Hand-over after the visit to the toy importer

The customer wants a ready-to-fly toy quadcopter for beginners from about eight years up, flown in living rooms and over lawns. Expect grass, chair legs and small hands. We plan for 100,000 a year.

What they ask for:
- It goes into the gift box ready to fly, propellers on. The space for it is 300 x 300 mm and 70 mm high, with the propellers in any position.
- 85 g ready to fly.
- Seven minutes in the air on one charge, at a mean draw of 12.5 W from 3.7 V.
- Full throttle lifts at least 1.5 times the craft's own weight.
- It keeps its height when the child lets go of the stick.
- 50 m of radio range with their existing 2.4 GHz transmitter.
- A sideways push of 10 N on the top of a propeller's hub bends nothing.
- A blocked propeller is no longer driven after 0.2 s. Fingers and grass stay out of any moving drive parts.
- A child changes the battery without tools, can't connect it the wrong way round and has no loose wires to handle. It is charged outside the craft on their USB lead, which ends in a keyed BT2.0 socket for a single 3.7 V lithium cell.
- Seen from below, the pilot can tell nose from tail.
- They may sell a propeller guard later. It isn't designed yet, but there must be somewhere to hold it, and that place must look finished without it.

The transmitter and the charging lead are theirs and not part of this job.

About our side: we are a toy moulder with hand assembly benches. Our tools open in one straight line, without side slides, and the assembly line is set up for a single size of screw.

## Design

**What the air asks for**

I start with the weight, because the motors follow from it. The target is 85 g, but my list of pieces comes to more: shells 45, battery pack 17, motors 13, rotors 13, boards 4, screws 2.5 and small covers 2, so about 97 g. I size the drive for that, which is 24 g of lift per rotor in hover.

The box allows 300 mm. With 20 mm between tips, propellers of 140 mm would fit. For similar blades at equal thrust, torque grows with diameter and ideal power falls with it. I estimate 2.6 mN m at 5,300 rpm for a 117 mm propeller. A coreless motor of 7 x 20 mm gives 0.55 mN m steadily. Through a 6 to 1 reduction with a tenth lost in the mesh, that is 0.55 x 6 x 0.9 = 2.97 mN m. The 117 mm propeller uses 88 % of it. A 140 mm one would take 2.6 x 140/117 = 3.1 mN m and overload the motor in a plain hover.

Direct drive would save the gears. Even a 60 mm propeller would then take about 1.3 mN m from a motor rated at 0.55, and nearly twice the shaft power. So I gear down, with 117 mm propellers on centres 142 mm apart across the craft and 140 mm along it. That leaves 23 mm between the nearest tips.

**Arms that don't fold**

Folding arms would make a smaller parcel, but the box takes the craft open. Each hinge would add play between the rotors and bend the motor leads at every fold. I mould the arms in one with the body: an upper and a lower shell in ABS, 0.9 mm thick, meeting at one height, 29.5 mm above the floor, through body, arms and pods. Each arm closes into a box section, 17.7 mm deep near the body and 12.8 mm at the pod.

The seam's height also answers the tooling limit. A deep tub with a flat bottom plate would need slides for the openings in its sides. Here the battery's doorway and the guard slots run up to the seam, so they open in the direction of draw. Twelve screws from below close the shells.

**The rotor drive**

Motor seat and shaft boss are formed in the upper shell, so one mould sets the gear centres at 11.55 mm. A module of 0.3 with 11 and 66 teeth gives 6 to 1 and a wheel 20.2 mm across its tips, which fits inside the round pod. The closed pod around the wheel keeps grass and fingers off the teeth. Tooth force at full throttle is only 0.85 mN m / 1.65 mm = 0.52 N, and 1.4 N with a blocked motor at 3.9 A. That is about 8 MPa in a tooth, so moulded teeth will do: acetal for the pinion, nylon for the wheel.

The steel shaft is 1.95 mm in two sintered bronze bushes of 2 mm bore, 13.75 mm apart between their middles. Its surface runs at 0.7 m/s at 7,000 rpm, which I don't want rubbing on ABS. In flight the wheel's hub bears up against the lower bush. At rest an acetal collar sits on the upper one. The end play is 0.45 mm.

The 10 N push on the hub decides the shaft. It acts 16 mm above the shoulder where the steel steps down to a 1.66 mm core: 160 N mm / 0.449 mm³ = about 360 MPa. Hardened boron steel takes that; even at bolt class 8.8 it yields at 640 MPa. The steel runs on inside the collar to 54.6 mm above the floor, just short of the propeller's screw, so the collar doesn't carry the blow alone.

The propellers are polypropylene, which gives when it hits a chair leg. The collar's taper centres them and its two flats drive them; one screw holds them down. Raised bars on propeller and pod, one or two, show which hand goes where. The blades' lowest edge runs 5 mm higher than the tops of the motor towers.

Between the shaft boss and the propeller's stem, 3.2 mm of the collar would turn in the open, where grass can wind on. So each boss carries a fixed rim, moulded with the upper shell and 4.4 mm high, that encloses the collar and the foot of the stem. It overlaps the stem by 4.4 - 3.2 = 1.2 mm at rest. In flight the rotor rises by its end play, which leaves 1.2 - 0.45 = 0.75 mm. The stem turns in the rim with 0.3 mm of room all round.

The motor goes into its tower from below, up to four ledges. They leave 2.5 mm under the roof for its leads, and slots in the tower's rim let air in.

**A battery without wires**

Seven minutes at 12.5 W is 1.46 Wh. A 400 mAh cell at 3.7 V holds 1.48 Wh. I estimate 2.6 A in hover, or 0.30 Ah in seven minutes, which leaves something for climbing.

A bare pouch behind a door would be lightest, but the child would have to handle its leads. I put the cell in a welded ABS case that slides in from the tail. Its BT2.0 plug, the mate of the customer's charging lead, meets a socket inside and is 4.45 mm deep when home. Two square hooks on a springy tongue hold the pack, with 0.5 mm of play so that they have room to drop in. A finger through a notch in the belly lifts the tongue and draws the pack out. The case costs about 6 g.

**Board, leads and lights**

The flight board, 30 x 42 mm, hangs face down over the pack. It carries the motion sensor, a barometer for holding height, under open-cell foam, the radio with a quarter-wave wire of about 31 mm, and a transistor for each motor. A blocked motor draws about 3.9 A against 1.45 A at full throttle. The controller sees this at a current shunt and opens all four transistors, with 0.1 s as its limit.

Motor leads go down a duct in the tower and through clips in the upper half of the arm. There they lie above the seam, so the closing shells can't pinch them. The supply leads are 22 AWG for 5.9 A at full throttle; the BT2.0 contacts are rated at 9 A.

One lamp in each arm shines down through a lens in the underside, green in front and red behind. Each pod has two slots for the future guard, filled by snap-in blanks.

**Assembly and service**

Everything hangs in the upturned upper shell: bushes, light strips, motors with pinions, shafts with wheels, then collars, board and plugs. The lower shell, with its lenses cemented in, closes it. Blanks, chin cover, propellers and pack follow. All 26 screws are 1.4 x 5 mm.

A propeller changes with one screw. A motor is harder: the wheel overlaps it, so the chin cover, which hides two of the shells' screws, comes off, the shells come apart and the shaft is driven out. Shaft, wheel and collar are then replaced as a set.

**Check against the brief**

- Box: met. The craft with turning propellers takes 259 x 257 mm of 300 x 300 and is 62 mm high, of 70.
- 85 g: missed, at about 97 g. The battery case and the motor size are what I chose to pay for. Before release the customer has to accept 97 g, or 12 g must come off and the lighter craft be tested in crashes. The model still shows the craft at about 97 g.
- Seven minutes at 12.5 W: not shown. 1.46 of the cell's nominal 1.48 Wh leaves 1 % for losses at 3.4 A and the cut-off, so a larger cell is needed; to be tested in flight.
- Lift of 1.5 times the weight: I estimate 42 g per rotor, so 168/97 = 1.7; to be tested.
- Holding height, and 50 m of range: to be tested.
- 10 N on the hub: met by the shaft on paper; the plastic pieces around it are to be tested.
- Blocked propeller off in 0.2 s: designed for 0.1 s; to be tested with the firmware.
- Enclosed drive: met for motors and gears. The collar is enclosed too, by a rim that still overlaps the stem by 0.75 mm in flight. No finger enters the 0.3 mm gap between rim and stem; before release it has to be tried in grass.
- Battery change and charging lead: met. The keyed plug goes in one way only and no wire of the craft or the pack is touched.
- Nose and tail from below: met indoors by the two colours, except for children who confuse red and green, so the front lenses must become blue; in sunlight to be tested.
- Place for a guard: met, with two slots in each pod.
- No slides, one screw size: met.
- Small hands and chair legs: open. The bare blades' tips run at 43 m/s at full throttle; their blow on a finger has to be measured, and softened or guarded against if it injures. The arms need crash tests.
- 100,000 a year: mould cavities and bench time are still to be worked out.

Two weak spots remain. The motors hover at 88 % of their steady rating, so long climbs will heat them. At a mean of 12.5 W, 1.3 times hover, torque is about 1.3^(2/3) = 1.2 times as high and passes the rating: a stronger motor or lighter craft is needed. And the pinion's 0.95 mm bore is stretched 5 % on the 1 mm motor shaft, and up to 9 % at the small end of its tolerance. It could split with age, so pinions moulded to the smallest bore must be aged warm on their shafts and inspected, and the bore made larger and held closer.

design.py (build123d, millimetres) builds the pieces and their assembly, and ends with product, the parts list, where each made piece names the folder of its shop programs. Its other words: bodies: what moves as one, the first standing still; joins: how the copies of a body hold; joints: a tree, each at 0 in the pose drawn; after: joints that move first; holds_by: the pair that keeps a setting, or hand, or load; stops: copies that meet at the end of a range; couples: gears, screws, belts and cables; cables: drawn only; order: each copy with the way it comes from, and how far; show: about six seconds of the product at work; comes_out: pulls right out; limbs: a latch, tab or flap that bends as part of its piece; yearly: how many are made in a year; spec: the ratings, loads, sizes and flows of such a product; drives: what moves each axis; balances: it walks, flies, swims or balances; tolerances: datums, sizes and fits that matter, by piece. Part 1 of 2:

FILE: design.py
"""Toy quadcopter: two moulded shells with four fixed arms, four geared brushed rotors, and a slide-in battery pack.

The nose points to -y. The origin lies on the floor, under the middle of the rotors.
"""
import math
from functools import cache

from build123d import *


# ---- Shells
WALL, PACK_WALL, CHIN_WALL = 0.9, 1, 1.1
SEAM = 29.5  # height at which the shells meet
DRAFT, RIB_DRAFT, DEEP_DRAFT = 1.5, 0.7, 0.55
UNDER = 6  # a shell's room runs this far past the seam
NOSE_Y, TAIL_Y, HALF_WIDTH, WAIST_X = -60.5, 62.6, 24.4, 19.7
# Plans are the right half, from nose to tail: x, y, corner radius
NOSE_PLAN = [(13, NOSE_Y, 2), (20.6, -52.5, 20)]
TAIL_PLAN = [(24.9, 26.5, 10), (20.2, 60, 5), (0, TAIL_Y, 80)]
BELLY_PLAN = [*NOSE_PLAN, (HALF_WIDTH, -42.7, 6), (HALF_WIDTH, -13, 4), (WAIST_X, -6.8, 0.5), (WAIST_X, 13, 0.5), *TAIL_PLAN]
HOOD_PLAN = [*NOSE_PLAN, (27.8, -33.9, 0), (27.8, -17.5, 0), (16.7, -2.8, 4), (16.4, 6, 20), (13, 23, 30), (11.8, 44.3, 2.5), (0, 45.9, 45)]
DECK_PLAN = [(13.6, -3, 0), *TAIL_PLAN]
WELL_PLAN = [(10, 12, 0), (17.6, 35, 4), (15, 53, 2.5), (0, 55, 60)]
# The hood's sections: y, half width, crown, depth of the nose's scoop
HOOD_ROWS = [(-62, 14.4, 40.9, 2.4), (-56, 19.2, 41.8, 2.2), (-50, 22.7, 42.5, 1.9), (-44, 24.2, 43.1, 1.4), (-38, HALF_WIDTH, 43.8, 0.9), (-32, HALF_WIDTH, 44.4, 0.4), (-26, HALF_WIDTH, 44.9, 0.1),
             *[(-20 + 6 * k, HALF_WIDTH, crown, 0) for k, crown in enumerate((45.4, 45.8, 46.05, 46.2, 46.3, 46.33, 46.33, 46.3, 46.2, 46.05, 45.85, 45.6, 45.3))]]
HOOD_RISE, HOOD_FULLNESS, SCOOP_X = 10.5, 3.1, 11
LEDGE_Z, DECK_EDGE_Z, DECK_Z, DECK_RIM, WELL_Z = 39.3, 41.5, 43.5, 5.5, 42.6
EYE_X, EYE_Y, EYE_SIZE, EYE_HEIGHT = 11.8, -58.7, (7.8, 5), 4.5  # two pads on the nose's corners
BELLY_Z, BELLY_EDGE = 13.5, 2.5
BOW_FROM_Y, BOW_ROWS = -28, [(SEAM, 0), (25, 1.9), (20.5, 4.3), (BELLY_Z + BELLY_EDGE, 8)]  # z, how far the nose has drawn back
PLATE_Y, PLATE_SIZE, PLATE_HEIGHT = -12.5, (26, 10.4), 0.4  # raised rating plate under the belly
VENT_Y, VENT_SIZE, VENT_PITCH = 16, (4.5, 42), 6  # three slots cool the pack's case, which closes them

# ---- Arms: y of the edge toward the waist and of the edge toward the end, at ARM_X
ARM_X = (16, 65)
ARM_EDGES = {-1: [(12.3, 56.4), (38.9, 73.4)], 1: [(20.9, 55.9), (43.7, 72.2)]}  # -1 front, 1 rear
ARM_TOP, ARM_BOTTOM = (38.2, 35.1), (20.5, 22.3)
ARM_BEVEL, ARM_BEVEL_HEIGHT, ARM_ROUND = 2.3, 2.7, 2.9
PANEL_DEPTH = 0.6  # two sunk panels in each arm's top
PANELS = {-1: [[(26.1, -39.5, 1.5), (26.6, -30.2, 1.5), (39.2, -40.7, 1.5), (39.2, -48.9, 1.3)], [(42.6, -43.9, 1.2), (42.6, -50.9, 1.2), (53, -59, 1.5), (55.6, -55.3, 1.5)]],
          1: [[(26.6, 33, 1.2), (25.3, 42.3, 1.2), (38, 50, 1.2), (37.1, 41, 1.2)], [(40.4, 44.4, 1.2), (41.4, 52.4, 1.5), (52.6, 59, 1.8), (55.2, 54.6, 1.8)]]}

# ---- Lights and leads in the arms
STRIP_X, STRIP_Z, STRIP_SIZE = 41, 27.5, (17, 5, 0.6)  # the strip hangs face down on a screw at STRIP_X
STRIP_PEG_X, STRIP_LED_X, STRIP_LEAD_X, STRIP_LEAD_Y = -3.8, 6.6, -6.8, 1.05
LENS_D, LENS_FLANGE, LENS_PLAY = 6, 0.8, 0.1
LEAD_D, SUPPLY_LEAD_D = 0.6, 1.3  # 28 and 22 AWG
LANE_Y, LANE_Z = 2.8, 32.3  # the motor's leads run beside the arm's middle, above the seam
CLIP_X, CLIP_Z, CLIP_D, CLIP_GAP = (51, 27.5), 30, 1.4, 1.15  # two pairs of pins in each arm pinch a pair of leads

# ---- Pods: x runs outward along the pod, from the rotor's axis
ROTOR_X, ROTOR_Y, POD_ANGLE = 71, 70, 38
POD_R, POD_NECK_R, POD_BOTTOM, POD_TOP, POD_BEVEL = 12.9, 7, 19.2, 35.3, 2.5
POCKETS, POCKET_ANGLE, POCKET_R, POCKET_Z = (0, 93, -93), 44, 5.8, 33.7
BOSS_R, BOSS_TOP, BOSS_BOTTOM = 4.1, 43.8, 28.2
RIM_BORE, RIM_TOP = 6, 48.2  # a rim on the boss keeps grass off the collar; it overlaps the propeller's stem, in flight too
TOWER_R, TOWER_TOP, TOWER_SLOT, TOWER_SLOT_DEPTH, DISH_D, DISH_DEPTH = 5, 49, 1.1, 6.8, 4.6, 0.2
DUCT_WIDTH, DUCT_R, LEAD_ROOM = 1.5, 4.5, 2.5  # the leads arch over the motor's cap, under the roof, and go down a duct
LUG_X, LUG_D, LUG_TOP, LUG_BOTTOM, PEG_D = 13.1, 3.4, 32.9, 18.6, 1.4
GUARD_Z, GUARD_ANGLE, GUARD_SPAN, GUARD_R, BARB = 26.4, 35, 53, 13.3, 0.35  # two slots for a propeller guard
FOOT_TOP = [(-3.7, -4.5, 0.5), (11.3, -3.8, 0.5), (11.3, 3.8, 0.5), (-3.7, 4.5, 0.5)]
FOOT_SOLE = [(-2, -3.1, 0.5), (5.7, -1.8, 0.5), (5.7, 1.8, 0.5), (-2, 3.1, 0.5)]

# ---- Rotor drive: one spur stage, 6 to 1
MODULE, PINION_TEETH, GEAR_TEETH, SHIFT, BACKLASH, DEDENDUM = 0.3, 11, 66, 0.3, 0.1, 1.4
CENTRES = MODULE * (PINION_TEETH + GEAR_TEETH) / 2
MOTOR_D, MOTOR_LENGTH, MOTOR_SHAFT_D, MOTOR_SHAFT_LENGTH, MOTOR_LEAD_Y = 7, 20, 1, 4.2, 2  # size 720 coreless motor
TOWER_ROOF_Z = TOWER_TOP - DISH_DEPTH - WALL
MOTOR_TOP = TOWER_ROOF_Z - LEAD_ROOM
MOTOR_Z = MOTOR_TOP - MOTOR_LENGTH
MOTOR_STOP_X, MOTOR_STOP_Z = -CENTRES - 3.1, MOTOR_Z - 0.3  # a wall of the lower shell keeps the motor in
PINION_Z, PINION_WIDTH = MOTOR_Z - 3.8, 3.1
PINION_BORE, PINION_BORE_LIMIT = 0.95, 0.03  # plus or minus: the largest bore is still tight on the motor's plain shaft
BUSH_D, BUSH_BORE, BUSH_LENGTH, END_PLAY = 5, 2, 2, 0.45
BUSH_Z = (BOSS_BOTTOM - 0.15, BOSS_TOP - BUSH_LENGTH)
GEAR_Z, GEAR_WIDTH, GEAR_WEB, GEAR_HUB_D = PINION_Z + 0.3, 2, 0.85, 4
GEAR_HUB_LENGTH = BUSH_Z[0] - END_PLAY - GEAR_Z
SHAFT_D, SHAFT_SEAT_D, SHAFT_HEAD_D, SHAFT_HEAD, SHAFT_TIP_D, SHAFT_KNURL = 1.95, 2.05, 3.2, 0.7, 1.7, 4
SHAFT_SHOULDER_Z, SHAFT_TOP = 46, 54.6  # the steel runs on up the stem, to just under the propeller's screw
COLLAR_D, COLLAR_Z, COLLAR_FLATS, COLLAR_TOP = 3.7, BOSS_TOP, 3.15, 59.2
PRESS, CRUSH, PUSH = 0.04, 0.07, 0.02  # interference on a knurl or in a plug's lock, over crush ribs, and on a taper

# ---- Propellers
STEM_D, STEM_Z, PROP_TOP, PROP_SCREW_Z = 5.5, 47, 62, 60.3
BLADE = [(3, -4.7, 4), (17.6, -12.4, 3.5), (58.5, -3.9, 3.2), (58.5, 3.8, 3), (51, 5.1, 20), (8, 5.4, 0)]  # trailing edge, tip, leading edge
CAMBER_R, CREST_Y, BLADE_ROOT, BLADE_THICKNESS = 21.5, 3.4, 1.9, 0.7
PIP_SIZE, PIP_PITCH, PIP_X, POD_PIP_X = (0.9, 1.8), 2, -4.8, -4.3  # one raised bar marks a clockwise propeller, two the other hand
PROP_ANGLES = {(1, -1): 40, (1, 1): -39.5, (-1, 1): 41, (-1, -1): -41.5}

# ---- Screws: ST1.4 x 5 pan head, all alike
SCREW_D, SCREW_LENGTH, SCREW_HEAD_D, SCREW_HEAD = 1.4, 5, 2.7, 1.16
PILOT_D, PILOT_DEPTH, CLEAR_D, POST_D, WELL_D, SPIGOT = 1.1, 5.2, 1.6, 3, 3.1, 0.8
# The shells' screws on the right half: x, y, and the heading in which a boss joins the wall
SHELL_SCREWS = [(9, -41, None), (21.5, -13.8, 0), (19.6, 23.5, -15), (17.8, 41, None), (58.2, -54.2, 48), (58.2, 54.6, -54)]
SHELL_SCREW_Z = SEAM - SPIGOT - 1

# ---- Chin cover
CHIN_PLAN = [(11.5, -49.5, 4), (18, -39, 8), (16, -19, 3)]
CHIN_Z, CHIN_SCREW, CHIN_PEG = 11, (8, -30), (11, -23.5)
CHIN_WINDOW, CHIN_WINDOW_Y = (10, 19), -36.5  # lightens the belly under the cover
CHIN_ROWS = [(BELLY_Z, 0.15, 0.2), (12.7, 0.25, 0.2), (11.7, 1.3, 1.6), (CHIN_Z, 2.6, 3.4)]  # z, inset, how far the front has drawn back

# ---- Battery pack: it slides in from the tail, and its end is the tail's lower wall and corner
CAP_X, SILL_Y, SILL_Z, GAP = 15.4, 54.7, 16.3, 0.2
CELL_SIZE, CELL_Y = (20, 40, 7.5), 10  # size 752040 pouch
CELL_FRONT, CELL_REAR, CELL_PLAY = CELL_Y - CELL_SIZE[1] / 2, CELL_Y + CELL_SIZE[1] / 2, 0.25
PAD_SIZE, PAD_CORNER = (14, 30, 1), 0.5  # EVA foam, squeezed by 30 %: the cell can swell
FLOOR_Z = BELLY_Z + WALL
CELL_Z = FLOOR_Z + PACK_WALL
LID_Z = CELL_Z + CELL_SIZE[2] + 0.7 * PAD_SIZE[2]
PACK_X, PACK_NOSE_Y, TRAY_WALL = 11.4, -17.5, 1.1
PACK_PLAN = [(7.8, PACK_NOSE_Y, 1), (PACK_X, CELL_FRONT - 1.7, 1), (PACK_X, TAIL_Y + 2, 0)]
RIDGE_WIDTH, RIDGE_HEIGHT, RIDGE_Y = 3.2, 0.5, (10, 56)  # the keels bear on this ridge of the lid; ahead of it there is room for the sprue's stub on the strut
KEEL_Z, KEELS = LID_Z + PACK_WALL + RIDGE_HEIGHT + GAP, [(22.5, 25, 29), (49, 54, 61)]  # y of a keel's front, its heel, and the top of its ramp
STRUT_D, STRUT_Y, STRUT_HOLE = 2.6, 5.6, 3.2
LATCH_ROOT_Y, LATCH_X, LATCH_THICKNESS, LATCH_LIFT = CELL_REAR + CELL_PLAY + WALL, 9.2, 1.5, 5  # a tongue in the pack's floor; its lift in degrees
HOOK_Y, HOOK_WIDTH, NOTCH_Y, LIP_Z = 51, 1.8, 41, 18.5  # its two hooks, the notch for the finger, and the lip that the finger pulls
HOOK_PLAY = 0.5  # room for the hooks to drop in while the pack's nose is on its stop
PLUG_NOSE, PLUG_GRIP, PLUG_PITCH, PLUG_KEY = (4.7, 3, 6), (6, 4, 3), 2, 0.8  # BT2.0 connector: width, height, length
PLUG_Y, PLUG_Z = PACK_NOSE_Y + TRAY_WALL + 0.05, LID_Z - PLUG_GRIP[1] / 2 - 0.05
INLET_SIZE, INLET_Y = (6.6, 4.9, 5.8), PACK_NOSE_Y - 6.2  # its other half, on the rear face of the contact board
CONTACT_SIZE, CONTACT_Z, CONTACT_PAD = (12, 14, 1), FLOOR_Z + GAP, (2, 4.8)  # the leads' pads: aside, and above the plug
CONTACT_Y, CONTACT_TOP = INLET_Y - CONTACT_SIZE[2] / 2, CONTACT_Z + CONTACT_SIZE[1]
SEAT_X, SEAT_TOP, HANGER_X = CONTACT_SIZE[0] / 2 + 0.6, 23.5, 4.8
SPRUE_POST = (-SEAT_X, PACK_NOSE_Y - STRUT_D / 2 - 0.3)

# ---- Flight board: its parts face down, the switch up
BOARD_SIZE, BOARD_Z, BOARD_THICKNESS, BOARD_HOLE = (30, 42), 35, 0.8, (12.3, 18.3)
SOCKET_X, MOTOR_SOCKET_Y, LIGHT_SOCKET_Y, SOCKET_SIZE, SOCKET_PITCH = 12.2, 12.2, 3.2, (3.2, 4.25, 4.2), 1.25  # Molex PicoBlade
SUPPLY_PADS = [(3, 19.2), (5.6, 16.6)]  # plus, minus
ANTENNA_PAD, BAROMETER, FOAM_SIZE = (0, -19.3), (-5.6, 7.4), (5, 5, 3)
BUTTON_Y, BUTTON_D, BUTTON_TOP, BUTTON_TRAVEL, SWITCH_SIZE, PLUNGER = 14, 9, 46.3, 1.6, (5.8, 5.8, 5.5), (2, 2.5)
SWITCH_PITCH, SWITCH_ROWS = 2, 4.5  # two rows of three pins

CORNERS = [(1, -1), (1, 1), (-1, 1), (-1, -1)]  # front right, rear right, rear left, front left
ON_FLOOR = (Align.CENTER, Align.CENTER, Align.MIN)


# ---------------------------------------------------------------- drawing aids
def lean(height, angle=DRAFT):
    return height * math.tan(math.radians(angle))


def polar(r, angle):
    return r * math.cos(math.radians(angle)), r * math.sin(math.radians(angle))


def both(half):
    """A whole plan from its right half."""
    return [*half, *[(-x, y, r) for x, y, r in reversed(half) if x]]


def oblong(width, length, x=0, y=0, r=0):
    return [(x + a * width / 2, y + b * length / 2, r) for a, b in CORNERS]


def strip_of(width, y0, y1, x=0, r=0):
    return oblong(width, y1 - y0, x, (y0 + y1) / 2, r)


def outline(corners, z=0, inset=0):
    """The face within rounded corners at height z, its edges moved in by inset."""
    if sum(a[0] * b[1] - b[0] * a[1] for a, b in zip(corners, corners[1:] + corners[:1])) < 0:
        corners = corners[::-1]
    points, bends = [Vector(x, y, z) for x, y, _ in corners], []
    for k, (_, _, r) in enumerate(corners):
        come, go = (points[k] - points[k - 1]).normalized(), (points[(k + 1) % len(points)] - points[k]).normalized()
        turn = math.atan2(come.cross(go).Z, come.dot(go))
        inward = Vector(0, 0, 1).cross(come + go).normalized()
        corner, secant = points[k] + inward * inset / math.cos(turn / 2), 1 / math.cos(turn / 2)
        r = math.copysign(max(r - inset * math.copysign(1, turn), 0.3), turn) if r else 0
        reach = r * math.tan(turn / 2)
        bends.append((corner - come * reach, corner + inward * r * (secant - 1), corner + go * reach))
    with BuildLine() as rim:
        for before, (start, middle, end) in zip(bends[-1:] + bends, bends):
            Line(before[2], start)
            if (end - start).length > 1e-6:
                ThreePointArc(start, middle, end)
    return Face(Wire(rim.edges()))


def stack(corners, *levels):
    """A plan lofted through (z, inset) levels."""
    with BuildPart() as solid:
        loft([outline(corners, z, inset) for z, inset in levels], ruled=True)
    return solid.part


def drafted(corners, z0, z1, inset=0, angle=RIB_DRAFT):
    """A plan that narrows from z0 to z1; a negative angle widens it."""
    return stack(corners, (z0, inset), (z1, inset + lean(abs(z1 - z0), angle)))


def pin(d, z0, z1, at=(0, 0), angle=RIB_DRAFT):
    """A round of diameter d at z0 that narrows toward z1; a negative angle widens it."""
    radii = [(z0, d / 2), (z1, d / 2 - lean(abs(z1 - z0), angle))]
    (low, r0), (high, r1) = sorted(radii)
    with BuildPart() as solid:
        with Locations((*at, low)):
            Cone(r0, r1, high - low, align=ON_FLOOR) if angle else Cylinder(r0, high - low, align=ON_FLOOR)
    return solid.part


def turned(*profile):
    """A solid of revolution about z, from (r, z) corners."""
    with BuildPart() as solid:
        with BuildSketch(Plane.XZ):
            Polygon(*profile, align=None)
        revolve(axis=Axis.Z)
    return solid.part


def crush_ribs(d, count, width, rise, z0, z1, flat=False):
    """Ribs without draft in a drafted bore that stands off a round of diameter d by rise. They grip it from z0 on, and run out in a ramp at z1."""
    crest, ramp = (d - CRUSH) / 2, math.copysign(2 * rise + 0.2, z1 - z0)
    edge = crest if flat else crest - width**2 / crest / 4
    wedge = lambda r: [(r, -width / 2, 0), (r + rise + 0.2, -width / 2 - rise, 0), (r + rise + 0.2, width / 2 + rise, 0), (r, width / 2, 0)]
    with BuildPart() as rib:
        loft([outline(wedge(r), z) for r, z in ((edge, z0), (edge, z1 - ramp), (d / 2 + rise + 0.03, z1))], ruled=True)
        if not flat:
            add(pin(2 * crest, z0, z1, angle=0), mode=Mode.SUBTRACT)
    return [Rot(0, 0, (k + 0.5) * 360 / count) * rib.part for k in range(count)]


def teardrop(r, neck, z):
    """Two rounds, on the rotor's and on the motor's axis, joined by flat flanks."""
    c = (neck - r) / CENTRES
    s = math.sqrt(1 - c * c)
    with BuildLine() as rim:
        big = ThreePointArc((r * c, -r * s, z), (r, 0, z), (r * c, r * s, z))
        small = ThreePointArc((neck * c - CENTRES, neck * s, z), (-neck - CENTRES, 0, z), (neck * c - CENTRES, -neck * s, z))
        Line(big @ 1, small @ 0)
        Line(small @ 1, big @ 0)
    return Face(Wire(rim.edges()))


def teardrops(r, neck, *levels):
    with BuildPart() as solid:
        loft([teardrop(r - inset, neck - inset, z) for z, inset in levels], ruled=True)
    return solid.part


def sector(r0, r1, a0, a1, radius=0):
    return [(*polar(r0, a0), radius), (*polar(r1, a0), 0), (*polar(r1, a1), 0), (*polar(r0, a1), radius)]


def mirrored(points):
    return [(side * x, y) for x, y in points for side in (1, -1)]


def pod_place(sx, sy):
    return Location((sx * ROTOR_X, sy * ROTOR_Y, 0), (0, 0, sy * (POD_ANGLE if sx > 0 else 180 - POD_ANGLE)))


def arm_place(sx, sy, x, z=0):
    """The middle of an arm at x from the craft's middle; its own x runs outward."""
    (y0, y1), run = [sum(edges) / 2 for edges in zip(*ARM_EDGES[sy])], ARM_X[1] - ARM_X[0]
    return Location((sx * x, sy * (y0 + (y1 - y0) * (x - ARM_X[0]) / run), z), (0, 0, math.degrees(math.atan2(sy * (y1 - y0), sx * run))))


def clip_place(sx, sy, x):
    return arm_place(sx, sy, x) * Pos(0, sx * sy * LANE_Y)


def lens_place(sx, sy):
    """On the sloping underside of an arm, below its lamp."""
    x, y, _ = (arm_place(sx, sy, STRIP_X) * Pos(STRIP_LED_X, 0)).position
    rise = (ARM_BOTTOM[1] - ARM_BOTTOM[0]) / (ARM_X[1] - ARM_X[0])
    return Location((x, y, ARM_BOTTOM[0] + rise * (abs(x) - ARM_X[0])), (0, -sx * math.degrees(math.atan(rise)), 0))


PODS = [pod_place(*corner) for corner in CORNERS]
STRIP_PLACES = [arm_place(*corner, STRIP_X, STRIP_Z) for corner in CORNERS]
LENS_PLACES = [lens_place(*corner) for corner in CORNERS]
ARM_SLOPE = math.degrees(math.atan2(ARM_TOP[0] - ARM_TOP[1], ARM_X[1] - ARM_X[0]))
MOTOR_AT = (-CENTRES, 0)


def on_pods(*solids):
    return [place * solid for place in PODS for solid in solids]


def arm_top(sx):
    """Lays what is drawn in plan, with z = 0, on the sloping top of the arms of one side."""
    return Pos(0, 0, ARM_TOP[0] + lean(ARM_X[0], ARM_SLOPE)) * Rot(0, sx * ARM_SLOPE, 0)


def sided(corners, sx):
    return [(sx * x, y, r) for x, y, r in corners]


# ---------------------------------------------------------------- skin
# Each body takes a wall w: 0 gives the outside, WALL the room within.
def hood_section(y, width, crown, scoop, w):
    slant = 1 + 0.11 * math.sqrt(HALF_WIDTH - width)  # the nose's flanks run askew
    shoulder, half = crown - HOOD_RISE, width - lean(crown - HOOD_RISE - SEAM) - slant * w
    foot = SEAM - UNDER - 1
    right = []
    for share in (1, 0.985, 0.92, 0.8, 0.65, 0.49, 0.33, 0.165, 0):
        x = half * share
        dip = scoop * math.cos(math.pi / 2 * min(x / SCOOP_X, 1)) ** 2
        right.append((x, y, shoulder + (HOOD_RISE - 1.04 * w) * (1 - share**HOOD_FULLNESS) ** (1 / HOOD_FULLNESS) - dip))
    base = half + lean(shoulder - foot)
    with BuildLine() as rim:
        roof = Edge.make_spline([*right, *[(-x, y, z) for x, y, z in right[-2::-1]]], [(-lean(3.8), 0, 3.8), (-lean(3.8), 0, -3.8)], parameters=list(range(17)), scale=False)
        add(roof)
        Polyline(roof @ 1, (-base, y, foot), (base, y, foot), roof @ 0)
    return Face(Wire(rim.edges()))


def arm_section(k, sx, sy, w, upper):
    """The arm's cut at ARM_X[k], above or below the seam."""
    x, top, bottom = sx * ARM_X[k], ARM_TOP[k] - w, ARM_BOTTOM[k] + w
    rim_z = SEAM + UNDER * bool(w) * (-1 if upper else 1)
    sides = []
    for edge, way in zip(ARM_EDGES[sy], (1, -1)):
        skew = math.hypot(1, (edge[1] - edge[0]) / (ARM_X[1] - ARM_X[0]))
        at = lambda inward, z: (x, sy * (edge[k] + way * skew * inward), z)
        if upper:
            knee = ARM_TOP[k] - ARM_BEVEL_HEIGHT - 0.4 * w
            sides.append([at(w + lean(rim_z - SEAM), rim_z), at(w + lean(knee - SEAM), knee), at(ARM_BEVEL + 0.5 * w, top)])
        else:
            r = ARM_ROUND - 0.7 * w
            side = w + lean(SEAM - bottom - r)
            sides.append([at(w + lean(SEAM - rim_z), rim_z), at(side, bottom + r), at(side + 0.31 * r / skew, bottom + 0.29 * r), at(side + 1.02 * r / skew, bottom)])
    with BuildLine() as rim:
        if upper:
            Polyline(*sides[0], *sides[1][::-1], close=True)
        else:
            Polyline(sides[0][1], sides[0][0], sides[1][0], sides[1][1])
            ThreePointArc(*sides[1][1:])
            Line(sides[1][3], sides[0][3])
            ThreePointArc(*sides[0][:0:-1])
    return Face(Wire(rim.edges()))


def arm(sx, sy, w, upper):
    with BuildPart() as solid:
        loft([arm_section(k, sx, sy, w, upper) for k in (0, 1)], ruled=True)
        if upper:
            add([arm_top(sx) * drafted(sided(panel, sx), -PANEL_DEPTH - w, 1, -0.8 * w, -12) for panel in PANELS[sy]], mode=Mode.SUBTRACT)
    return solid.part


def pod_pockets(w):
    return [drafted(sector(POCKET_R, 17, a - POCKET_ANGLE / 2, a + POCKET_ANGLE / 2, 1), POCKET_Z - w, POD_TOP + 1, -w, -3) for a in POCKETS]


@cache
def upper_hull(w):
    foot = SEAM - UNDER * bool(w)
    level = lambda z: (z, w + lean(z - SEAM))
    with BuildPart() as hood:
        loft([hood_section(*row, w) for row in HOOD_ROWS])
        add(stack(both(HOOD_PLAN), level(foot), level(50)), mode=Mode.INTERSECT)
    with BuildPart() as deck:
        add(stack(both(DECK_PLAN), level(foot), level(DECK_EDGE_Z - 0.75 * w)))
        add(stack(both(DECK_PLAN), level(DECK_EDGE_Z - 0.75 * w), (DECK_Z - w, DECK_RIM + 0.15 * w)))
        add(drafted(both(WELL_PLAN), WELL_Z - w, 45, -w, -10), mode=Mode.SUBTRACT)
    with BuildPart() as pod:
        add(teardrops(POD_R, POD_NECK_R, level(foot), level(POD_TOP - POD_BEVEL - 0.4 * w), (POD_TOP - w, POD_BEVEL + 0.4 * w)))
        add(pod_pockets(w), mode=Mode.SUBTRACT)
    with BuildPart() as hull:
        add([hood.part, deck.part, stack(oblong(2 * WAIST_X, 28, y=3), level(foot), level(LEDGE_Z - w))])
        add([*[arm(*corner, w, True) for corner in CORNERS], *on_pods(pod.part)])
    return hull.part


def belly_section(z, back, inset):
    """The belly's plan at z, with its nose drawn back."""
    share = lambda y: max(BOW_FROM_Y - y, 0) / (BOW_FROM_Y - NOSE_Y)
    return outline(both([(x, y + back * share(y), r) for x, y, r in BELLY_PLAN]), z, inset)


@cache
def belly(w):
    knee_z, knee_back = BOW_ROWS[-1][0] + 0.4 * w, BOW_ROWS[-1][1]
    rows = [(SEAM + UNDER * bool(w), -2.2 * bool(w)), *BOW_ROWS[1:-1], (knee_z, knee_back)]
    with BuildPart() as tub:
        loft([belly_section(z, back + 0.25 * w, w + lean(SEAM - z)) for z, back in rows])
        loft([belly_section(knee_z, knee_back + 0.25 * w, w + lean(SEAM - knee_z)), belly_section(BELLY_Z + w, knee_back + 0.3 + 0.25 * w, BELLY_EDGE + 0.3 + 0.4 * w)], ruled=True)
    return tub.part


@cache
def lower_hull(w):
    level = lambda z: (z, w + lean(SEAM - z))
    with BuildPart() as pod:
        add(teardrops(POD_R, POD_NECK_R, level(SEAM + UNDER * bool(w)), level(POD_BOTTOM + 0.5 + w), (POD_BOTTOM + w, 0.7 + w)))
        loft([outline(FOOT_SOLE, w, w), outline(FOOT_TOP, POD_BOTTOM + w + 0.2, 1.05 * w)], ruled=True)
    with BuildPart() as hull:
        add([belly(w), *[arm(*corner, w, False) for corner in CORNERS], *on_pods(pod.part)])
    return hull.part


def eyes(z):
    return [stack(oblong(*EYE_SIZE, side * EYE_X, EYE_Y, 2.2), (SEAM, 0), (z, 0.3), (z + math.copysign(1, z - SEAM), 1.3)) for side in (1, -1)]


# ---------------------------------------------------------------- upper shell
@cache
def tower_slots():
    """Four round-ended slots in the tower's rim: they cool the motor, and its leads turn down in the inboard one."""
    deep = TOWER_TOP - TOWER_SLOT_DEPTH
    with BuildPart() as slots:
        for angle, width, floor in ((0, TOWER_SLOT, BOSS_TOP + 0.3), (90, TOWER_SLOT, deep), (180, DUCT_WIDTH + 0.3, deep), (270, TOWER_SLOT, deep)):
            mouth = width / 2 + lean(TOWER_TOP + 1 - floor, 1)
            with BuildSketch(Plane((*MOTOR_AT, 0), x_dir=polar(1, angle + 90), z_dir=polar(1, angle)).offset(TOWER_R - 2.2)) as slot:
                Polygon((-width / 2, floor), (width / 2, floor), (mouth, TOWER_TOP + 1), (-mouth, TOWER_TOP + 1), align=None)
                fillet(slot.vertices().group_by(Axis.Y)[0], 0.45)
            extrude(amount=3.4)
    return slots.part


def duct(more=0):
    """The way of the motor's leads, down the tower's inboard side."""
    return drafted(oblong(2.5, DUCT_WIDTH, -CENTRES - DUCT_R + 1.25), TOWER_TOP - TOWER_SLOT_DEPTH + 0.1, BOSS_BOTTOM - 1, -more, -DEEP_DRAFT)


@cache
def turret():
    """Shaft boss and motor tower, solid."""
    foot = POCKET_Z
    with BuildPart() as solid:
        add(pin(2 * TOWER_R, foot, TOWER_TOP, MOTOR_AT, 1))
        fillet(solid.edges().sort_by(Axis.Z)[-1], 0.6)
        add(pin(DISH_D, TOWER_TOP, TOWER_TOP - DISH_DEPTH, MOTOR_AT, 45), mode=Mode.SUBTRACT)
        add(teardrops(BOSS_R, TOWER_R - 0.3, (foot, 0), (BOSS_TOP, 0.2)))
        add(pin(2 * BOSS_R - 0.5, BOSS_TOP - 0.1, RIM_TOP))
        add(drafted(oblong(3, DUCT_WIDTH + 2.2, -CENTRES - DUCT_R + 0.4, 0, 1.1), foot, BOSS_TOP - 0.5))
        add([pin(BUSH_D + 2.3, foot, BOSS_BOTTOM), pin(MOTOR_D + 2.5, foot, BOSS_BOTTOM, MOTOR_AT)])
    return solid.part


@cache
def turret_bores():
    """Motor seat, bush seats and coring of one turret. The motor goes in from below, up to four ledges that leave its leads their room."""
    seat, middle = BUSH_D / 2 + 0.08, BUSH_D / 2 - 0.4  # each bush is shut in between its shoulder and the gear or collar
    low, high, below = BUSH_Z[0] + BUSH_LENGTH, BUSH_Z[1], BOSS_BOTTOM - 1
    bore = MOTOR_D / 2 + 0.06
    mouth = bore + lean(TOWER_ROOF_Z - BOSS_BOTTOM, 0.6)
    with BuildPart() as coring:
        add(teardrops(BOSS_R - 0.95, TOWER_R - 1.25, (below, 0), (BOSS_TOP - WALL, 0.2)))
        add(drafted(oblong(3.3, 12, -5.15), POCKET_Z - 0.1, BOSS_TOP, 0), mode=Mode.INTERSECT)
    with BuildPart() as bush_seats:
        add(turned((0, below), (seat + 0.2, below), (seat + 0.2, BOSS_BOTTOM), (seat, BOSS_BOTTOM + 0.2), (seat - 0.03, low), (middle + 0.12, low), (middle, high),
                   (seat - 0.03, high), (seat, BOSS_TOP - 0.2), (seat + 0.2, BOSS_TOP), (RIM_BORE / 2, BOSS_TOP), (RIM_BORE / 2 + lean(RIM_TOP + 1 - BOSS_TOP, DEEP_DRAFT), RIM_TOP + 1), (0, RIM_TOP + 1)))
        add(crush_ribs(BUSH_D, 6, 0.8, 0.08, low, BOSS_BOTTOM + 0.2) + crush_ribs(BUSH_D, 6, 0.8, 0.08, high, BOSS_TOP - 0.2), mode=Mode.SUBTRACT)
    with BuildPart() as motor_seat:
        add(turned((0, below), (mouth + 0.1, below), (mouth + 0.1, BOSS_BOTTOM), (mouth, BOSS_BOTTOM + 0.3), (bore, TOWER_ROOF_Z), (0, TOWER_ROOF_Z)))
        add(crush_ribs(MOTOR_D, 4, 0.4, mouth - MOTOR_D / 2, MOTOR_TOP, BOSS_BOTTOM + 0.3), mode=Mode.SUBTRACT)
        add([Rot(0, 0, 45 + 90 * k) * drafted(oblong(1.6, 1.1, MOTOR_D / 2 + 0.2), MOTOR_TOP, TOWER_TOP, 0, -RIB_DRAFT) for k in range(4)], mode=Mode.SUBTRACT)
    outlet = drafted(oblong(3, DUCT_WIDTH + 0.3, -CENTRES - DUCT_R), POCKET_Z, below, 0, -DEEP_DRAFT)  # the leads turn into the arm, far above the teeth
    with BuildPart() as bores:
        add([bush_seats.part, Pos(*MOTOR_AT) * motor_seat.part, coring.part, duct(), outlet, tower_slots()])
    return bores.part


def pips(count, z0, z1):
    """A row of one or two raised bars along x, from the origin backward."""
    return [drafted(oblong(*PIP_SIZE, -k * PIP_PITCH), z0, z1, 0, 3) for k in range(count)]


def keel(front, heel, ramp):
    """A fin under the roof that keeps the pack on the floor."""
    grown = lean(SEAM - KEEL_Z, DEEP_DRAFT)
    with BuildPart() as fin:
        loft([outline(strip_of(WALL, front, heel), KEEL_Z), outline(strip_of(WALL, front, ramp), SEAM, -grown)], ruled=True)
        add(drafted(strip_of(WALL, front, ramp + 2 * (ramp > SILL_Y)), SEAM, 47, -grown, -DEEP_DRAFT))
    return fin.part


def contact_slot(z0, z1, play):
    """The contact board's slot, with this play at its bottom z0 and a lead-in at its mouth z1."""
    width, _, thickness = CONTACT_SIZE
    way, wide = math.copysign(1, z1 - z0), play / 2 + lean(abs(z1 - z0), DEEP_DRAFT)
    return stack(oblong(width, thickness, y=CONTACT_Y), (z0, -play / 2), (z1 - way, -wide), (z1 + 0.1 * way, -wide - 0.4))


def shell_screws():
    return mirrored([(x, y) for x, y, _ in SHELL_SCREWS])


def screw_bosses(d, z0, z1, angle):
    """A boss for each of the shells' screws, widening from z0 to z1; those near a wall are drawn out into it."""
    tied = drafted(oblong(d + 4, d, 2, 0, d / 2 - 0.05), z0, z1, 0, -angle)
    return [pin(d, z0, z1, (side * x, y), -angle) if way is None else Location((side * x, y, 0), (0, 0, way if side > 0 else 180 - way)) * tied for x, y, way in SHELL_SCREWS for side in (1, -1)]


def pilot(z0, z1, at):
    """A screw's drafted pilot hole, with its lead-in at z0."""
    way, taper = math.copysign(1, z1 - z0), lean(abs(z1 - z0) / 2, 0.8)
    return Pos(*at) * turned((0, z0 - way), (0.75, z0 - way), (0.75, z0), (PILOT_D / 2 + taper, z0 + 0.3 * way), (PILOT_D / 2 - taper, z1), (0, z1))


def board_screws():
    return [(a * BOARD_HOLE[0], b * BOARD_HOLE[1]) for a, b in CORNERS]


@cache
def make_upper_shell():
    spigot_z = SEAM - SPIGOT
    with BuildPart() as strip_seat:  # a screw boss and a shouldered peg
        add([pin(POST_D, 0, 12, angle=-RIB_DRAFT), pin(1.9, 0, 12, (STRIP_PEG_X, 0), -RIB_DRAFT), pin(PEG_D - 0.15, 0, -0.9, (STRIP_PEG_X, 0), 3)])
    prong = turned((0, CLIP_Z), (CLIP_D / 2 - 0.3, CLIP_Z), (CLIP_D / 2, CLIP_Z + 0.6), (CLIP_D / 2 + lean(10, RIB_DRAFT), CLIP_Z + 10), (0, CLIP_Z + 10))
    with BuildPart() as hangers:  # they pinch the contact board's top edge
        add([drafted(oblong(WALL, 3.8, side * HANGER_X, CONTACT_Y), CONTACT_TOP - 3, 47, 0, -DEEP_DRAFT) for side in (1, -1)])
        add(contact_slot(CONTACT_TOP, CONTACT_TOP - 3, -CRUSH), mode=Mode.SUBTRACT)
    with BuildPart() as posts:
        add([*screw_bosses(POST_D + 0.1, SEAM, 47, 0.9), *[pin(POST_D - 0.1, spigot_z, SEAM, at, -RIB_DRAFT) for at in shell_screws()]])
        add([pin(POST_D, BOARD_Z, 47, at, -RIB_DRAFT) for at in board_screws()])
        add(pin(STRUT_D, KEEL_Z, 47, (0, STRUT_Y), -RIB_DRAFT))  # passes a push on the roof through the board's hole to the pack, and holds its nose down
        add([hangers.part, *[keel(*ys) for ys in KEELS]])
        add([place * strip_seat.part for place in STRIP_PLACES])
        add([clip_place(*corner, x) * Pos(0, side * (CLIP_GAP + CLIP_D) / 2) * prong for corner in CORNERS for x in CLIP_X for side in (1, -1)])
        add(on_pods(pin(LUG_D - 0.5, SEAM, POCKET_Z, (LUG_X, 0), -RIB_DRAFT)))
        add(upper_hull(WALL / 2), mode=Mode.INTERSECT)
    # Each pod has the mark of its propeller
    marks = [pod * Location((POD_PIP_X, PIP_PITCH / 2 * (k % 2), 0), (0, 0, 90)) * pip for k, pod in enumerate(PODS) for pip in pips(1 + k % 2, BOSS_TOP, BOSS_TOP + 0.4)]
    pilots = [pilot(spigot_z, spigot_z + PILOT_DEPTH, at) for at in shell_screws()]
    pilots += [pilot(BOARD_Z, BOARD_Z + PILOT_DEPTH, at) for at in board_screws()]
    pilots += [place * pilot(0, PILOT_DEPTH, (0, 0)) for place in STRIP_PLACES]
    with BuildPart() as shell:
        add([upper_hull(0), *eyes(SEAM + EYE_HEIGHT), *on_pods(pin(LUG_D, SEAM, LUG_TOP, (LUG_X, 0), DRAFT))])
        add(upper_hull(WALL), mode=Mode.SUBTRACT)
        add([posts.part, *on_pods(turret(), pin(PEG_D, SEAM, SEAM - 2, (LUG_X, 0), 2)), *marks])
        add([*on_pods(turret_bores()), pin(BUTTON_D + 0.6, 44.5, 47, (0, BUTTON_Y), 0), *pilots], mode=Mode.SUBTRACT)
    return shell.part


# ---------------------------------------------------------------- lower shell
def screw_wells(more=0):
    """The deep counterbores through which the shells are screwed together."""
    return [pin(WELL_D - 0.2 + more, SHELL_SCREW_Z + more / 2, 9, at, -DEEP_DRAFT) for at in shell_screws()]


def guard_slots():
    return [drafted(sector(11.6, 19, side * GUARD_ANGLE - GUARD_SPAN / 2, side * GUARD_ANGLE + GUARD_SPAN / 2), GUARD_Z, SEAM + 1, 0, -RIB_DRAFT) for side in (1, -1)]


def doorway():
    return drafted(strip_of(2 * CAP_X, SILL_Y, TAIL_Y + 4), SILL_Z, SEAM + 1, 0, -0.6)


def door_sill():
    return drafted(strip_of(50, SILL_Y, TAIL_Y + 4), SILL_Z, 11, 0, -2)


def finger_notch():
    """Lets a finger at the pack's latch; the hooks stand behind its two shoulders."""
    wide, narrow, shoulder = LATCH_X + 0.3, LATCH_X - HOOK_WIDTH - 0.3, HOOK_Y + HOOK_PLAY
    return drafted(both([(wide, NOTCH_Y, 3), (wide, shoulder, 0), (narrow, shoulder, 0), (narrow, SILL_Y + 1, 0)]), BELLY_Z - 1, FLOOR_Z + 1, 0, 0)


@cache
def make_lower_shell():
    with BuildPart() as seat:  # two channels take the push and pull of the plug from the contact board, and stop the pack
        for side in (1, -1):
            loft([outline(strip_of(WALL + 0.2, CONTACT_Y - 3.4, PACK_NOSE_Y, side * SEAT_X), BELLY_Z), outline(strip_of(WALL, CONTACT_Y - 1.8, PACK_NOSE_Y - 0.1, side * SEAT_X), SEAT_TOP)], ruled=True)
            add(drafted(oblong(2.7, 3.2, side * (SEAT_X - 0.6), CONTACT_Y), SEAT_TOP, BELLY_Z, 0, -DEEP_DRAFT))
        add(contact_slot(FLOOR_Z, SEAT_TOP, 0.1), mode=Mode.SUBTRACT)
        add(pin(STRUT_D, SEAM, BELLY_Z, SPRUE_POST, -RIB_DRAFT))
    with BuildPart() as posts:
        add([*screw_bosses(WELL_D + 1.6, SEAM, 12, DEEP_DRAFT), seat.part])
        add([pin(POST_D, 17.5, 12, at, -RIB_DRAFT) for at in mirrored([CHIN_SCREW])])
        add([drafted(strip_of(WALL, CELL_FRONT - 2, SILL_Y - 1, side * (PACK_X + GAP + WALL / 2), 0.4), FLOOR_Z + 2, BELLY_Z, 0, -RIB_DRAFT) for side in (1, -1)])  # the pack's rails
        add(on_pods(pin(LUG_D - 0.5, SEAM, POD_BOTTOM, (LUG_X, 0), -RIB_DRAFT), drafted(oblong(WALL, 3.6, MOTOR_STOP_X), MOTOR_STOP_Z, POD_BOTTOM, 0, -RIB_DRAFT)))
        add(lower_hull(WALL / 2), mode=Mode.INTERSECT)
    rating_plate = drafted(oblong(*PLATE_SIZE, y=PLATE_Y, r=1.5), BELLY_Z + 0.1, BELLY_Z - PLATE_HEIGHT, 0, 15)
    chin_bosses = [pin(POST_D, BELLY_Z + 0.1, CHIN_Z + CHIN_WALL, at) for at in mirrored([CHIN_SCREW])]
    socket = turned((0, 27), (CLEAR_D / 2, 27), (CLEAR_D / 2, SEAM - SPIGOT), (POST_D / 2 + 0.02, SEAM - SPIGOT), (POST_D / 2 + 0.12, SEAM + 0.1), (0, SEAM + 0.1))
    holes = [Pos(*at) * socket for at in shell_screws()] + [place * pin(LENS_D + 2 * LENS_PLAY, WALL + 0.1, -1, angle=-4) for place in LENS_PLACES]
    holes += [pilot(CHIN_Z + CHIN_WALL, 18, at) for at in mirrored([CHIN_SCREW])] + [pin(PEG_D + 0.2, 13, 15, at, 0) for at in mirrored([CHIN_PEG])]
    holes += [drafted(oblong(*CHIN_WINDOW, y=CHIN_WINDOW_Y, r=2), 13, 15, 0, 0), finger_notch()]
    holes += [drafted(oblong(*VENT_SIZE, k * VENT_PITCH, VENT_Y, 2), 13, 15, 0, 0) for k in (-1, 0, 1)]
    with BuildPart() as shell:
        add([lower_hull(0), *eyes(SEAM - EYE_HEIGHT / 2), *on_pods(pin(LUG_D, SEAM, LUG_BOTTOM, (LUG_X, 0), 0.8)), rating_plate, *chin_bosses])
        add(lower_hull(WALL), mode=Mode.SUBTRACT)
        add(posts.part)
        add([*screw_wells(), door_sill(), doorway(), *holes, *on_pods(*guard_slots(), pin(PEG_D + 0.25, SEAM + 0.1, SEAM - 6, (LUG_X, 0)))], mode=Mode.SUBTRACT)
    return shell.part


# ---------------------------------------------------------------- covers
def chin_section(z, inset, back):
    return outline(both([(x, y + back * (y < BOW_FROM_Y) * (1 if y < -45 else 0.5), r) for x, y, r in CHIN_PLAN]), z, inset)


def chin_room(more=0):
    with BuildPart() as room:
        loft([chin_section(BELLY_Z + 0.4, 1.2 - more, 0.3), chin_section(CHIN_Z + CHIN_WALL - more, 3.1 - more, 3.2)], ruled=True)
    return room.part


@cache
def make_chin_cover():
    """The dish under the nose; its front carries on the belly's curve."""
    with BuildPart() as cover:
        loft([chin_section(*row) for row in CHIN_ROWS[:2]], ruled=True)  # a blunt rim for a feather edge
        loft([chin_section(*row) for row in CHIN_ROWS[1:]])
        add(chin_room(), mode=Mode.SUBTRACT)
        add([pin(PEG_D, BELLY_Z + 1.2, CHIN_Z + 0.5, at, -RIB_DRAFT) for at in mirrored([CHIN_PEG])])
        add([pin(CLEAR_D, 10, 13, at, 0) for at in mirrored([CHIN_SCREW])], mode=Mode.SUBTRACT)
    return cover.part


@cache
def make_guard_blank():
    """Fills one slot while no propeller guard is fitted. It is pushed in and prised out from outside: the band springs, and its two barbs catch behind the wall."""
    inner, angle = GUARD_R - 1, GUARD_SPAN / 2 - 0.4
    x, y = polar(POD_R - WALL - 0.05, GUARD_SPAN / 2)  # the slot's inner corner
    leg = [polar(POD_R - WALL, angle), (x - 0.05, y - 0.05), (x - 0.5, y + BARB), (x - 0.8, y + BARB), (x - 2.1, y - 0.4), (x - 2.1, y - 1)]
    with BuildPart() as blank:
        with BuildSketch(Plane.XY.offset(GUARD_Z)):
            with BuildLine():
                ThreePointArc(polar(GUARD_R, -angle), (GUARD_R, 0), polar(GUARD_R, angle))
                root = (math.sqrt(inner**2 - (y - 1) ** 2), y - 1)
                for side in (1, -1):
                    Polyline([(a, side * b) for a, b in (polar(GUARD_R, angle), *leg, root)])
                ThreePointArc((root[0], -root[1]), (inner, 0), root)
            make_face()
        extrude(amount=SEAM - GAP - GUARD_Z, dir=(0, 0, 1))
    return blank.part


@cache
def make_front_lens():
    """A tinted pane in the arm's underside, on a flange that is cemented from inside."""
    r, top = LENS_D / 2, 2 * WALL
    return turned((0, 0.1), (r - 0.05, 0.1), (r, WALL), (r + LENS_FLANGE, WALL), (r + LENS_FLANGE, top), (r - WALL, top), (r - WALL - 0.1, WALL + 0.1), (0, WALL + 0.1))


def make_rear_lens():
    return make_front_lens()


@cache
def make_power_button():
    """A flush cap, pushed on the switch's plunger. Its flange keeps it under the roof; the switch ends its stroke."""
    r, under, tube = BUTTON_D / 2, BUTTON_TOP - 1.15, BOARD_Z + SWITCH_SIZE[2] + BUTTON_TRAVEL + 0.4
    with BuildPart() as socket:
        with Locations((0, 0, tube)):
            Box(PLUNGER[0] + 0.12, PLUNGER[1] + 0.12, under - tube, align=ON_FLOOR)
        for size, turn in zip(PLUNGER, (90, 0)):
            add([Rot(0, 0, turn) * rib for rib in crush_ribs(size, 2, 0.4, 0.06, under, tube, flat=True)], mode=Mode.SUBTRACT)
    with BuildPart() as cap:
        add(turned((0, BUTTON_TOP), (r - 1.3, BUTTON_TOP), (r - 1.1, BUTTON_TOP + 0.15), (r - 0.3, BUTTON_TOP + 0.15), (r, BUTTON_TOP - 0.15), (r, under - 0.25), (r + 0.9, under - 0.25),
                   (r + 0.9, under - 1.2), (r - 1, under - 1.2), (r - 1.1, under), (0, under)))
        add(drafted(oblong(PLUNGER[0] + 2.1, PLUNGER[1] + 2.1, r=0.8), under, tube))
        add(socket.part, mode=Mode.SUBTRACT)
    return cap.part


# ---------------------------------------------------------------- battery pack
def plug_section(width, height):
    """The battery connector's keyed outline: its two upper corners are cut off."""
    x, y = width / 2, height / 2
    return both([(x, -y, 0), (x, y - PLUG_KEY, 0), (x - PLUG_KEY, y, 0)])


def cap_prisms():
    """What the pack's end takes of the tail: the corner behind the sill, and the doorway."""
    return [drafted(strip_of(50, SILL_Y + GAP, TAIL_Y + 20), BELLY_Z - 1, SILL_Z - GAP, 0, 0),
            drafted(strip_of(2 * (CAP_X - GAP), SILL_Y + GAP + 1, TAIL_Y + 20), SILL_Z - GAP, SEAM - GAP, 0, DEEP_DRAFT)]


@cache
def make_battery_tray():
    """The pack's case. A finger in the belly's notch lifts its tongue, whose hooks then clear the floor, and draws it aft by the lip."""
    plan, inside, sill_y = both(PACK_PLAN), PACK_X - TRAY_WALL, SILL_Y + GAP
    wall = lambda width, y0, y1, x=0, top=LID_Z: drafted(strip_of(width, y0, y1, x), top, FLOOR_Z + 0.1, 0, -DEEP_DRAFT)
    with BuildPart() as cap:
        add(cap_prisms())
        add(belly(0), mode=Mode.INTERSECT)
        add(belly(PACK_WALL), mode=Mode.SUBTRACT)
    with BuildPart() as hook:  # a ramp of 20 degrees in front, square behind
        with BuildSketch(Plane.YZ):
            Polygon((HOOK_Y, FLOOR_Z), (HOOK_Y - 4, FLOOR_Z), (HOOK_Y - 1.5, BELLY_Z), (HOOK_Y, BELLY_Z), align=None)
        extrude(amount=HOOK_WIDTH / 2, both=True)
    with BuildPart() as tray:
        add(stack(plan, (FLOOR_Z, 0.45), (FLOOR_Z + 0.4, 0), (LID_Z, lean(LID_Z - FLOOR_Z, DEEP_DRAFT))))  # the bevel leads it over the floor's edges
        add(drafted(plan, CELL_Z, LID_Z + 1, TRAY_WALL, -DEEP_DRAFT), mode=Mode.SUBTRACT)
        add(drafted(strip_of(2 * inside, LATCH_ROOT_Y + 0.1, TAIL_Y + 3), BELLY_Z, CELL_Z, 0, 0), mode=Mode.SUBTRACT)
        add(belly(WALL / 2), mode=Mode.INTERSECT)
        add(wall(2 * PACK_X - 1, CELL_REAR + CELL_PLAY, LATCH_ROOT_Y))
        for side in (1, -1):  # the cell's front wall, open for the leads, and the ribs behind the plug
            add(wall(inside - 1.9, CELL_FRONT - CELL_PLAY - WALL, CELL_FRONT - CELL_PLAY, side * (inside + 2.7) / 2))
            add(wall(WALL, PLUG_Y + PLUG_GRIP[2] + 0.1, CELL_FRONT - CELL_PLAY - 0.1, side * (PLUG_GRIP[0] / 2 - 0.5)))
        add(wall(WALL, PACK_NOSE_Y + 0.5, PLUG_Y + PLUG_GRIP[2], 0, PLUG_Z - PLUG_GRIP[1] / 2))
        add(drafted(oblong(PLUG_NOSE[0] + 0.1, 4, y=PACK_NOSE_Y), PLUG_Z - PLUG_NOSE[1] / 2 - 0.1, LID_Z + 1, 0, -1), mode=Mode.SUBTRACT)
        add([cap.part, drafted(strip_of(2 * PACK_X - 1, sill_y, sill_y + TRAY_WALL), FLOOR_Z, LIP_Z)])
        add(drafted(strip_of(2 * LATCH_X, LATCH_ROOT_Y - 0.4, sill_y - 1), FLOOR_Z, FLOOR_Z + LATCH_THICKNESS, 0, 0))
        add([Pos(side * (LATCH_X - HOOK_WIDTH / 2), 0) * hook.part for side in (1, -1)])
        add([drafted(oblong(11, WALL, y=HOOK_Y - 2 * k), FLOOR_Z, FLOOR_Z - 0.4, 0, 20) for k in range(3)])  # grip ribs
    return tray.part

@cache
def make_battery_lid():
    """Located by four pegs and welded on the tray."""
    plan, inset, stop_y = both(PACK_PLAN), lean(LID_Z - FLOOR_Z, DEEP_DRAFT), HOOK_Y + 1
    lifted = FLOOR_Z + LATCH_THICKNESS + lean(stop_y + 0.9 - LATCH_ROOT_Y, LATCH_LIFT) + 0.1
    pegs = [(PACK_X - TRAY_WALL - PEG_D / 2, LATCH_ROOT_Y + PEG_D / 2 + 0.1), (PLUG_GRIP[0] / 2 + PEG_D / 2 + 0.1, CELL_FRONT - CELL_PLAY - WALL - PEG_D / 2 - 0.1)]
    with BuildPart() as lid:
        add(stack(plan, (LID_Z, inset), (LID_Z + 0.6, inset), (LID_Z + PACK_WALL, inset + 0.4)))
        add(belly(PACK_WALL + 0.1), mode=Mode.INTERSECT)
        add([drafted(strip_of(7, LATCH_ROOT_Y + 2.5, stop_y - 3, side * 5.5, 2), LID_Z - 1, KEEL_Z, 0, 0) for side in (1, -1)], mode=Mode.SUBTRACT)  # windows over the latch only
        add(drafted(strip_of(RIDGE_WIDTH, *RIDGE_Y), LID_Z + PACK_WALL, KEEL_Z - GAP, 0, 45))
        add([pin(1.8, lifted, LID_Z, (0, stop_y), -RIB_DRAFT), *[pin(PEG_D, LID_Z, LID_Z - 1.5, at, 6) for at in mirrored(pegs)]])
    return lid.part


# ---------------------------------------------------------------- rotor drive
def toothed(teeth, shift, thinning):
    """An involute wheel's face, 20 degrees, with a tooth on +x."""
    pitch = MODULE * teeth / 2
    base, tip, root = pitch * math.cos(math.radians(20)), pitch + MODULE * (1 + shift), pitch - MODULE * (DEDENDUM - shift)
    involute = lambda r: math.tan(a := math.acos(min(base / r, 1))) - a
    thickness = MODULE * (math.pi / 2 + 2 * lean(shift, 20)) - thinning
    half = lambda r: math.degrees(thickness / (2 * pitch) + involute(pitch) - involute(r))
    start, step = max(base, root), 360 / teeth
    radii = (start, (2 * start + tip) / 3, tip)
    with BuildSketch() as wheel:
        with BuildLine():
            for k in range(teeth):
                for side in (-1, 1):
                    ThreePointArc(*[polar(r, k * step + side * half(r)) for r in radii])
                    if root < start:
                        Line(polar(root, k * step + side * half(root)), polar(start, k * step + side * half(start)))
                Line(polar(tip, k * step - half(tip)), polar(tip, k * step + half(tip)))
                Line(polar(root, k * step + half(root)), polar(root, (k + 1) * step - half(root)))
        make_face()
    return wheel.sketch


def led_in_bore(d, length):
    """A straight bore with a lead-in at each end."""
    r = d / 2
    return turned((0, 0), (r + 0.15, 0), (r, 0.3), (r, length - 0.3), (r + 0.15, length), (0, length))


@cache
def make_main_gear():
    rim = MODULE * GEAR_TEETH / 2 - 1.3
    with BuildPart() as gear:
        extrude(toothed(GEAR_TEETH, -SHIFT, 0.75 * BACKLASH), amount=GEAR_WIDTH, dir=(0, 0, 1))
        add(pin(2 * rim, GEAR_WIDTH, GEAR_WEB, angle=3), mode=Mode.SUBTRACT)
        add(pin(GEAR_HUB_D, GEAR_WEB, GEAR_HUB_LENGTH, angle=1))
        fillet(gear.edges().filter_by_position(Axis.Z, GEAR_WEB - 0.01, GEAR_WEB + 0.01), 0.3)
        with PolarLocations(5.4, 6):
            Cylinder(2.15, 2 * GEAR_WIDTH, mode=Mode.SUBTRACT)
        add(led_in_bore(SHAFT_SEAT_D - PRESS, GEAR_HUB_LENGTH), mode=Mode.SUBTRACT)
    return gear.part


@cache
def make_pinion():
    with BuildPart() as pinion:
        extrude(toothed(PINION_TEETH, SHIFT, 0.25 * BACKLASH), amount=PINION_WIDTH, dir=(0, 0, 1))
        add(led_in_bore(PINION_BORE, PINION_WIDTH), mode=Mode.SUBTRACT)  # grips all round
    return pinion.part


def shaft_profile(journal=SHAFT_D):
    """(r, z) from the head up: the gear sits on the head, the collar on the shoulder of the tip."""
    shoulder, seat, r, tip = SHAFT_SHOULDER_Z - GEAR_Z, SHAFT_SEAT_D / 2, journal / 2, SHAFT_TIP_D / 2
    step, knurl, end, plain = GEAR_HUB_LENGTH - 0.3, shoulder + SHAFT_KNURL, SHAFT_TOP - GEAR_Z, tip - PRESS / 2
    return [(0, -SHAFT_HEAD), (SHAFT_HEAD_D / 2 - 0.2, -SHAFT_HEAD), (SHAFT_HEAD_D / 2, 0.2 - SHAFT_HEAD), (SHAFT_HEAD_D / 2, 0), (seat, 0), (seat, step), (r, step + 0.1),
            (r, shoulder - 2 * (r - tip)), (tip, shoulder), (tip, knurl), (plain, knurl + 0.1), (plain, end - 0.3), (plain - 0.2, end), (0, end)]


@cache
def make_rotor_shaft():
    """Knurled under the gear and in the collar's foot, hardened, and ground where it runs. Its plain tip carries a blow on the propeller past the collar."""
    return turned(*shaft_profile())


@cache
def make_bush():
    r, bore = BUSH_D / 2, BUSH_BORE / 2
    return turned((bore, 0), (r - 0.2, 0), (r, 0.2), (r, BUSH_LENGTH - 0.2), (r - 0.2, BUSH_LENGTH), (bore, BUSH_LENGTH))


def flatted(d, flats, z0, z1):
    """A round with two flats, narrowing from z0 to z1."""
    with BuildPart() as solid:
        add(pin(d, z0, z1, angle=DEEP_DRAFT))
        add(drafted(oblong(2 * d, flats), z0, z1, 0, DEEP_DRAFT), mode=Mode.INTERSECT)
    return solid.part


@cache
def make_collar():
    """The white driver between shaft and propeller: its taper centres the stem, and its flats, not the screw, carry the torque."""
    r, tip = SHAFT_D / 2, (SHAFT_TIP_D - PRESS) / 2
    end = SHAFT_TOP + 0.2
    with BuildPart() as collar:
        add(pin(COLLAR_D, COLLAR_Z, SHAFT_SHOULDER_Z + 0.8, angle=DEEP_DRAFT))
        add(flatted(COLLAR_D - 0.1, COLLAR_FLATS, SHAFT_SHOULDER_Z + 0.8, COLLAR_TOP))
        add(turned((0, COLLAR_Z), (r + 0.2, COLLAR_Z), (r + 0.03, COLLAR_Z + 0.3), (r + 0.01, SHAFT_SHOULDER_Z - 0.27), (tip, SHAFT_SHOULDER_Z + 0.04), (tip, end), (0, end)), mode=Mode.SUBTRACT)
        add(pilot(COLLAR_TOP, COLLAR_TOP - PILOT_DEPTH, (0, 0)), mode=Mode.SUBTRACT)
    return collar.part


def blade_arc(x, depth, hand):
    """Three points of the blade's cambered section at radius x, depth under its back."""
    crest, r = hand * CREST_Y * math.tanh(x / 4), CAMBER_R - depth
    return [(x, crest + r * math.sin(a), PROP_TOP - CAMBER_R + r * math.cos(a)) for a in (-1.1, 0, 1.1)]


def blade_thickness(x):
    return BLADE_THICKNESS + (BLADE_ROOT - BLADE_THICKNESS) * math.exp(-abs(x / 9) ** 2) + 0.15 * (1 - abs(x) / 60)


BLADE_STATIONS = range(-60, 61, 4)


@cache
def propeller(hand):
    """hand 1 turns anticlockwise seen from above, -1 clockwise."""
    def section(x):
        back, face = blade_arc(x, 0, hand), blade_arc(x, blade_thickness(x), hand)
        with BuildLine() as rim:
            ThreePointArc(*back)
            Line(back[2], face[2])
            ThreePointArc(*face[::-1])
            Line(face[0], back[0])
        return Face(Wire(rim.edges()))
    plan = [(way * x, way * hand * y, r) for way in (1, -1) for x, y, r in BLADE]
    with BuildPart() as prop:
        loft([section(x) for x in BLADE_STATIONS])
        add(drafted(plan, 50, 63, 0, 0), mode=Mode.INTERSECT)
        r = STEM_D / 2
        add(turned((0, STEM_Z), (r - 0.03, STEM_Z), (r + 0.1, 58), (r + 0.4, 59.2), (r + 1.2, 60.4), (0, 60.4)))
        add([Pos(PIP_X, 0) * pip for pip in pips(1 + (hand > 0), PROP_TOP - 0.9, PROP_TOP + 0.1)])
        add(flatted(COLLAR_D - 0.1 - PUSH, COLLAR_FLATS, STEM_Z - 0.2, COLLAR_TOP), mode=Mode.SUBTRACT)
        add(turned((0, 58), (CLEAR_D / 2, 58), (CLEAR_D / 2, PROP_SCREW_Z), (WELL_D / 2, PROP_SCREW_Z), (WELL_D / 2 + 0.1, 63), (0, 63)), mode=Mode.SUBTRACT)
    return prop.part


def make_propeller_ccw():
    return propeller(1)


def make_propeller_cw():
    return propeller(-1)


# ---------------------------------------------------------------- boards and pads
@cache
def make_flight_board():
    with BuildPart() as board:
        with BuildSketch():
            RectangleRounded(*BOARD_SIZE, 2)
            with Locations(*board_screws()):
                Circle(CLEAR_D / 2, mode=Mode.SUBTRACT)
            with Locations((0, STRUT_Y)):
                Circle(STRUT_HOLE / 2, mode=Mode.SUBTRACT)
        extrude(amount=BOARD_THICKNESS)
    return board.part


@cache
def make_light_strip():
    with BuildPart() as strip:
        with BuildSketch():
            RectangleRounded(*STRIP_SIZE[:2], 1)
            Circle(CLEAR_D / 2, mode=Mode.SUBTRACT)
            with Locations((STRIP_PEG_X, 0)):
                Circle(PEG_D / 2, mode=Mode.SUBTRACT)
        extrude(amount=STRIP_SIZE[2])
    return strip.part


def block(size, r=0):
    with BuildPart() as solid:
        with BuildSketch():
            RectangleRounded(*size[:2], r) if r else Rectangle(*size[:2])
        extrude(amount=size[2])
    return solid.part


def make_contact_board():
    return block(CONTACT_SIZE, 0.5)


def make_barometer_foam():
    """Open-cell, and stuck on by its rim only, so that the sensor's port breathes."""
    return block(FOAM_SIZE, PAD_CORNER)
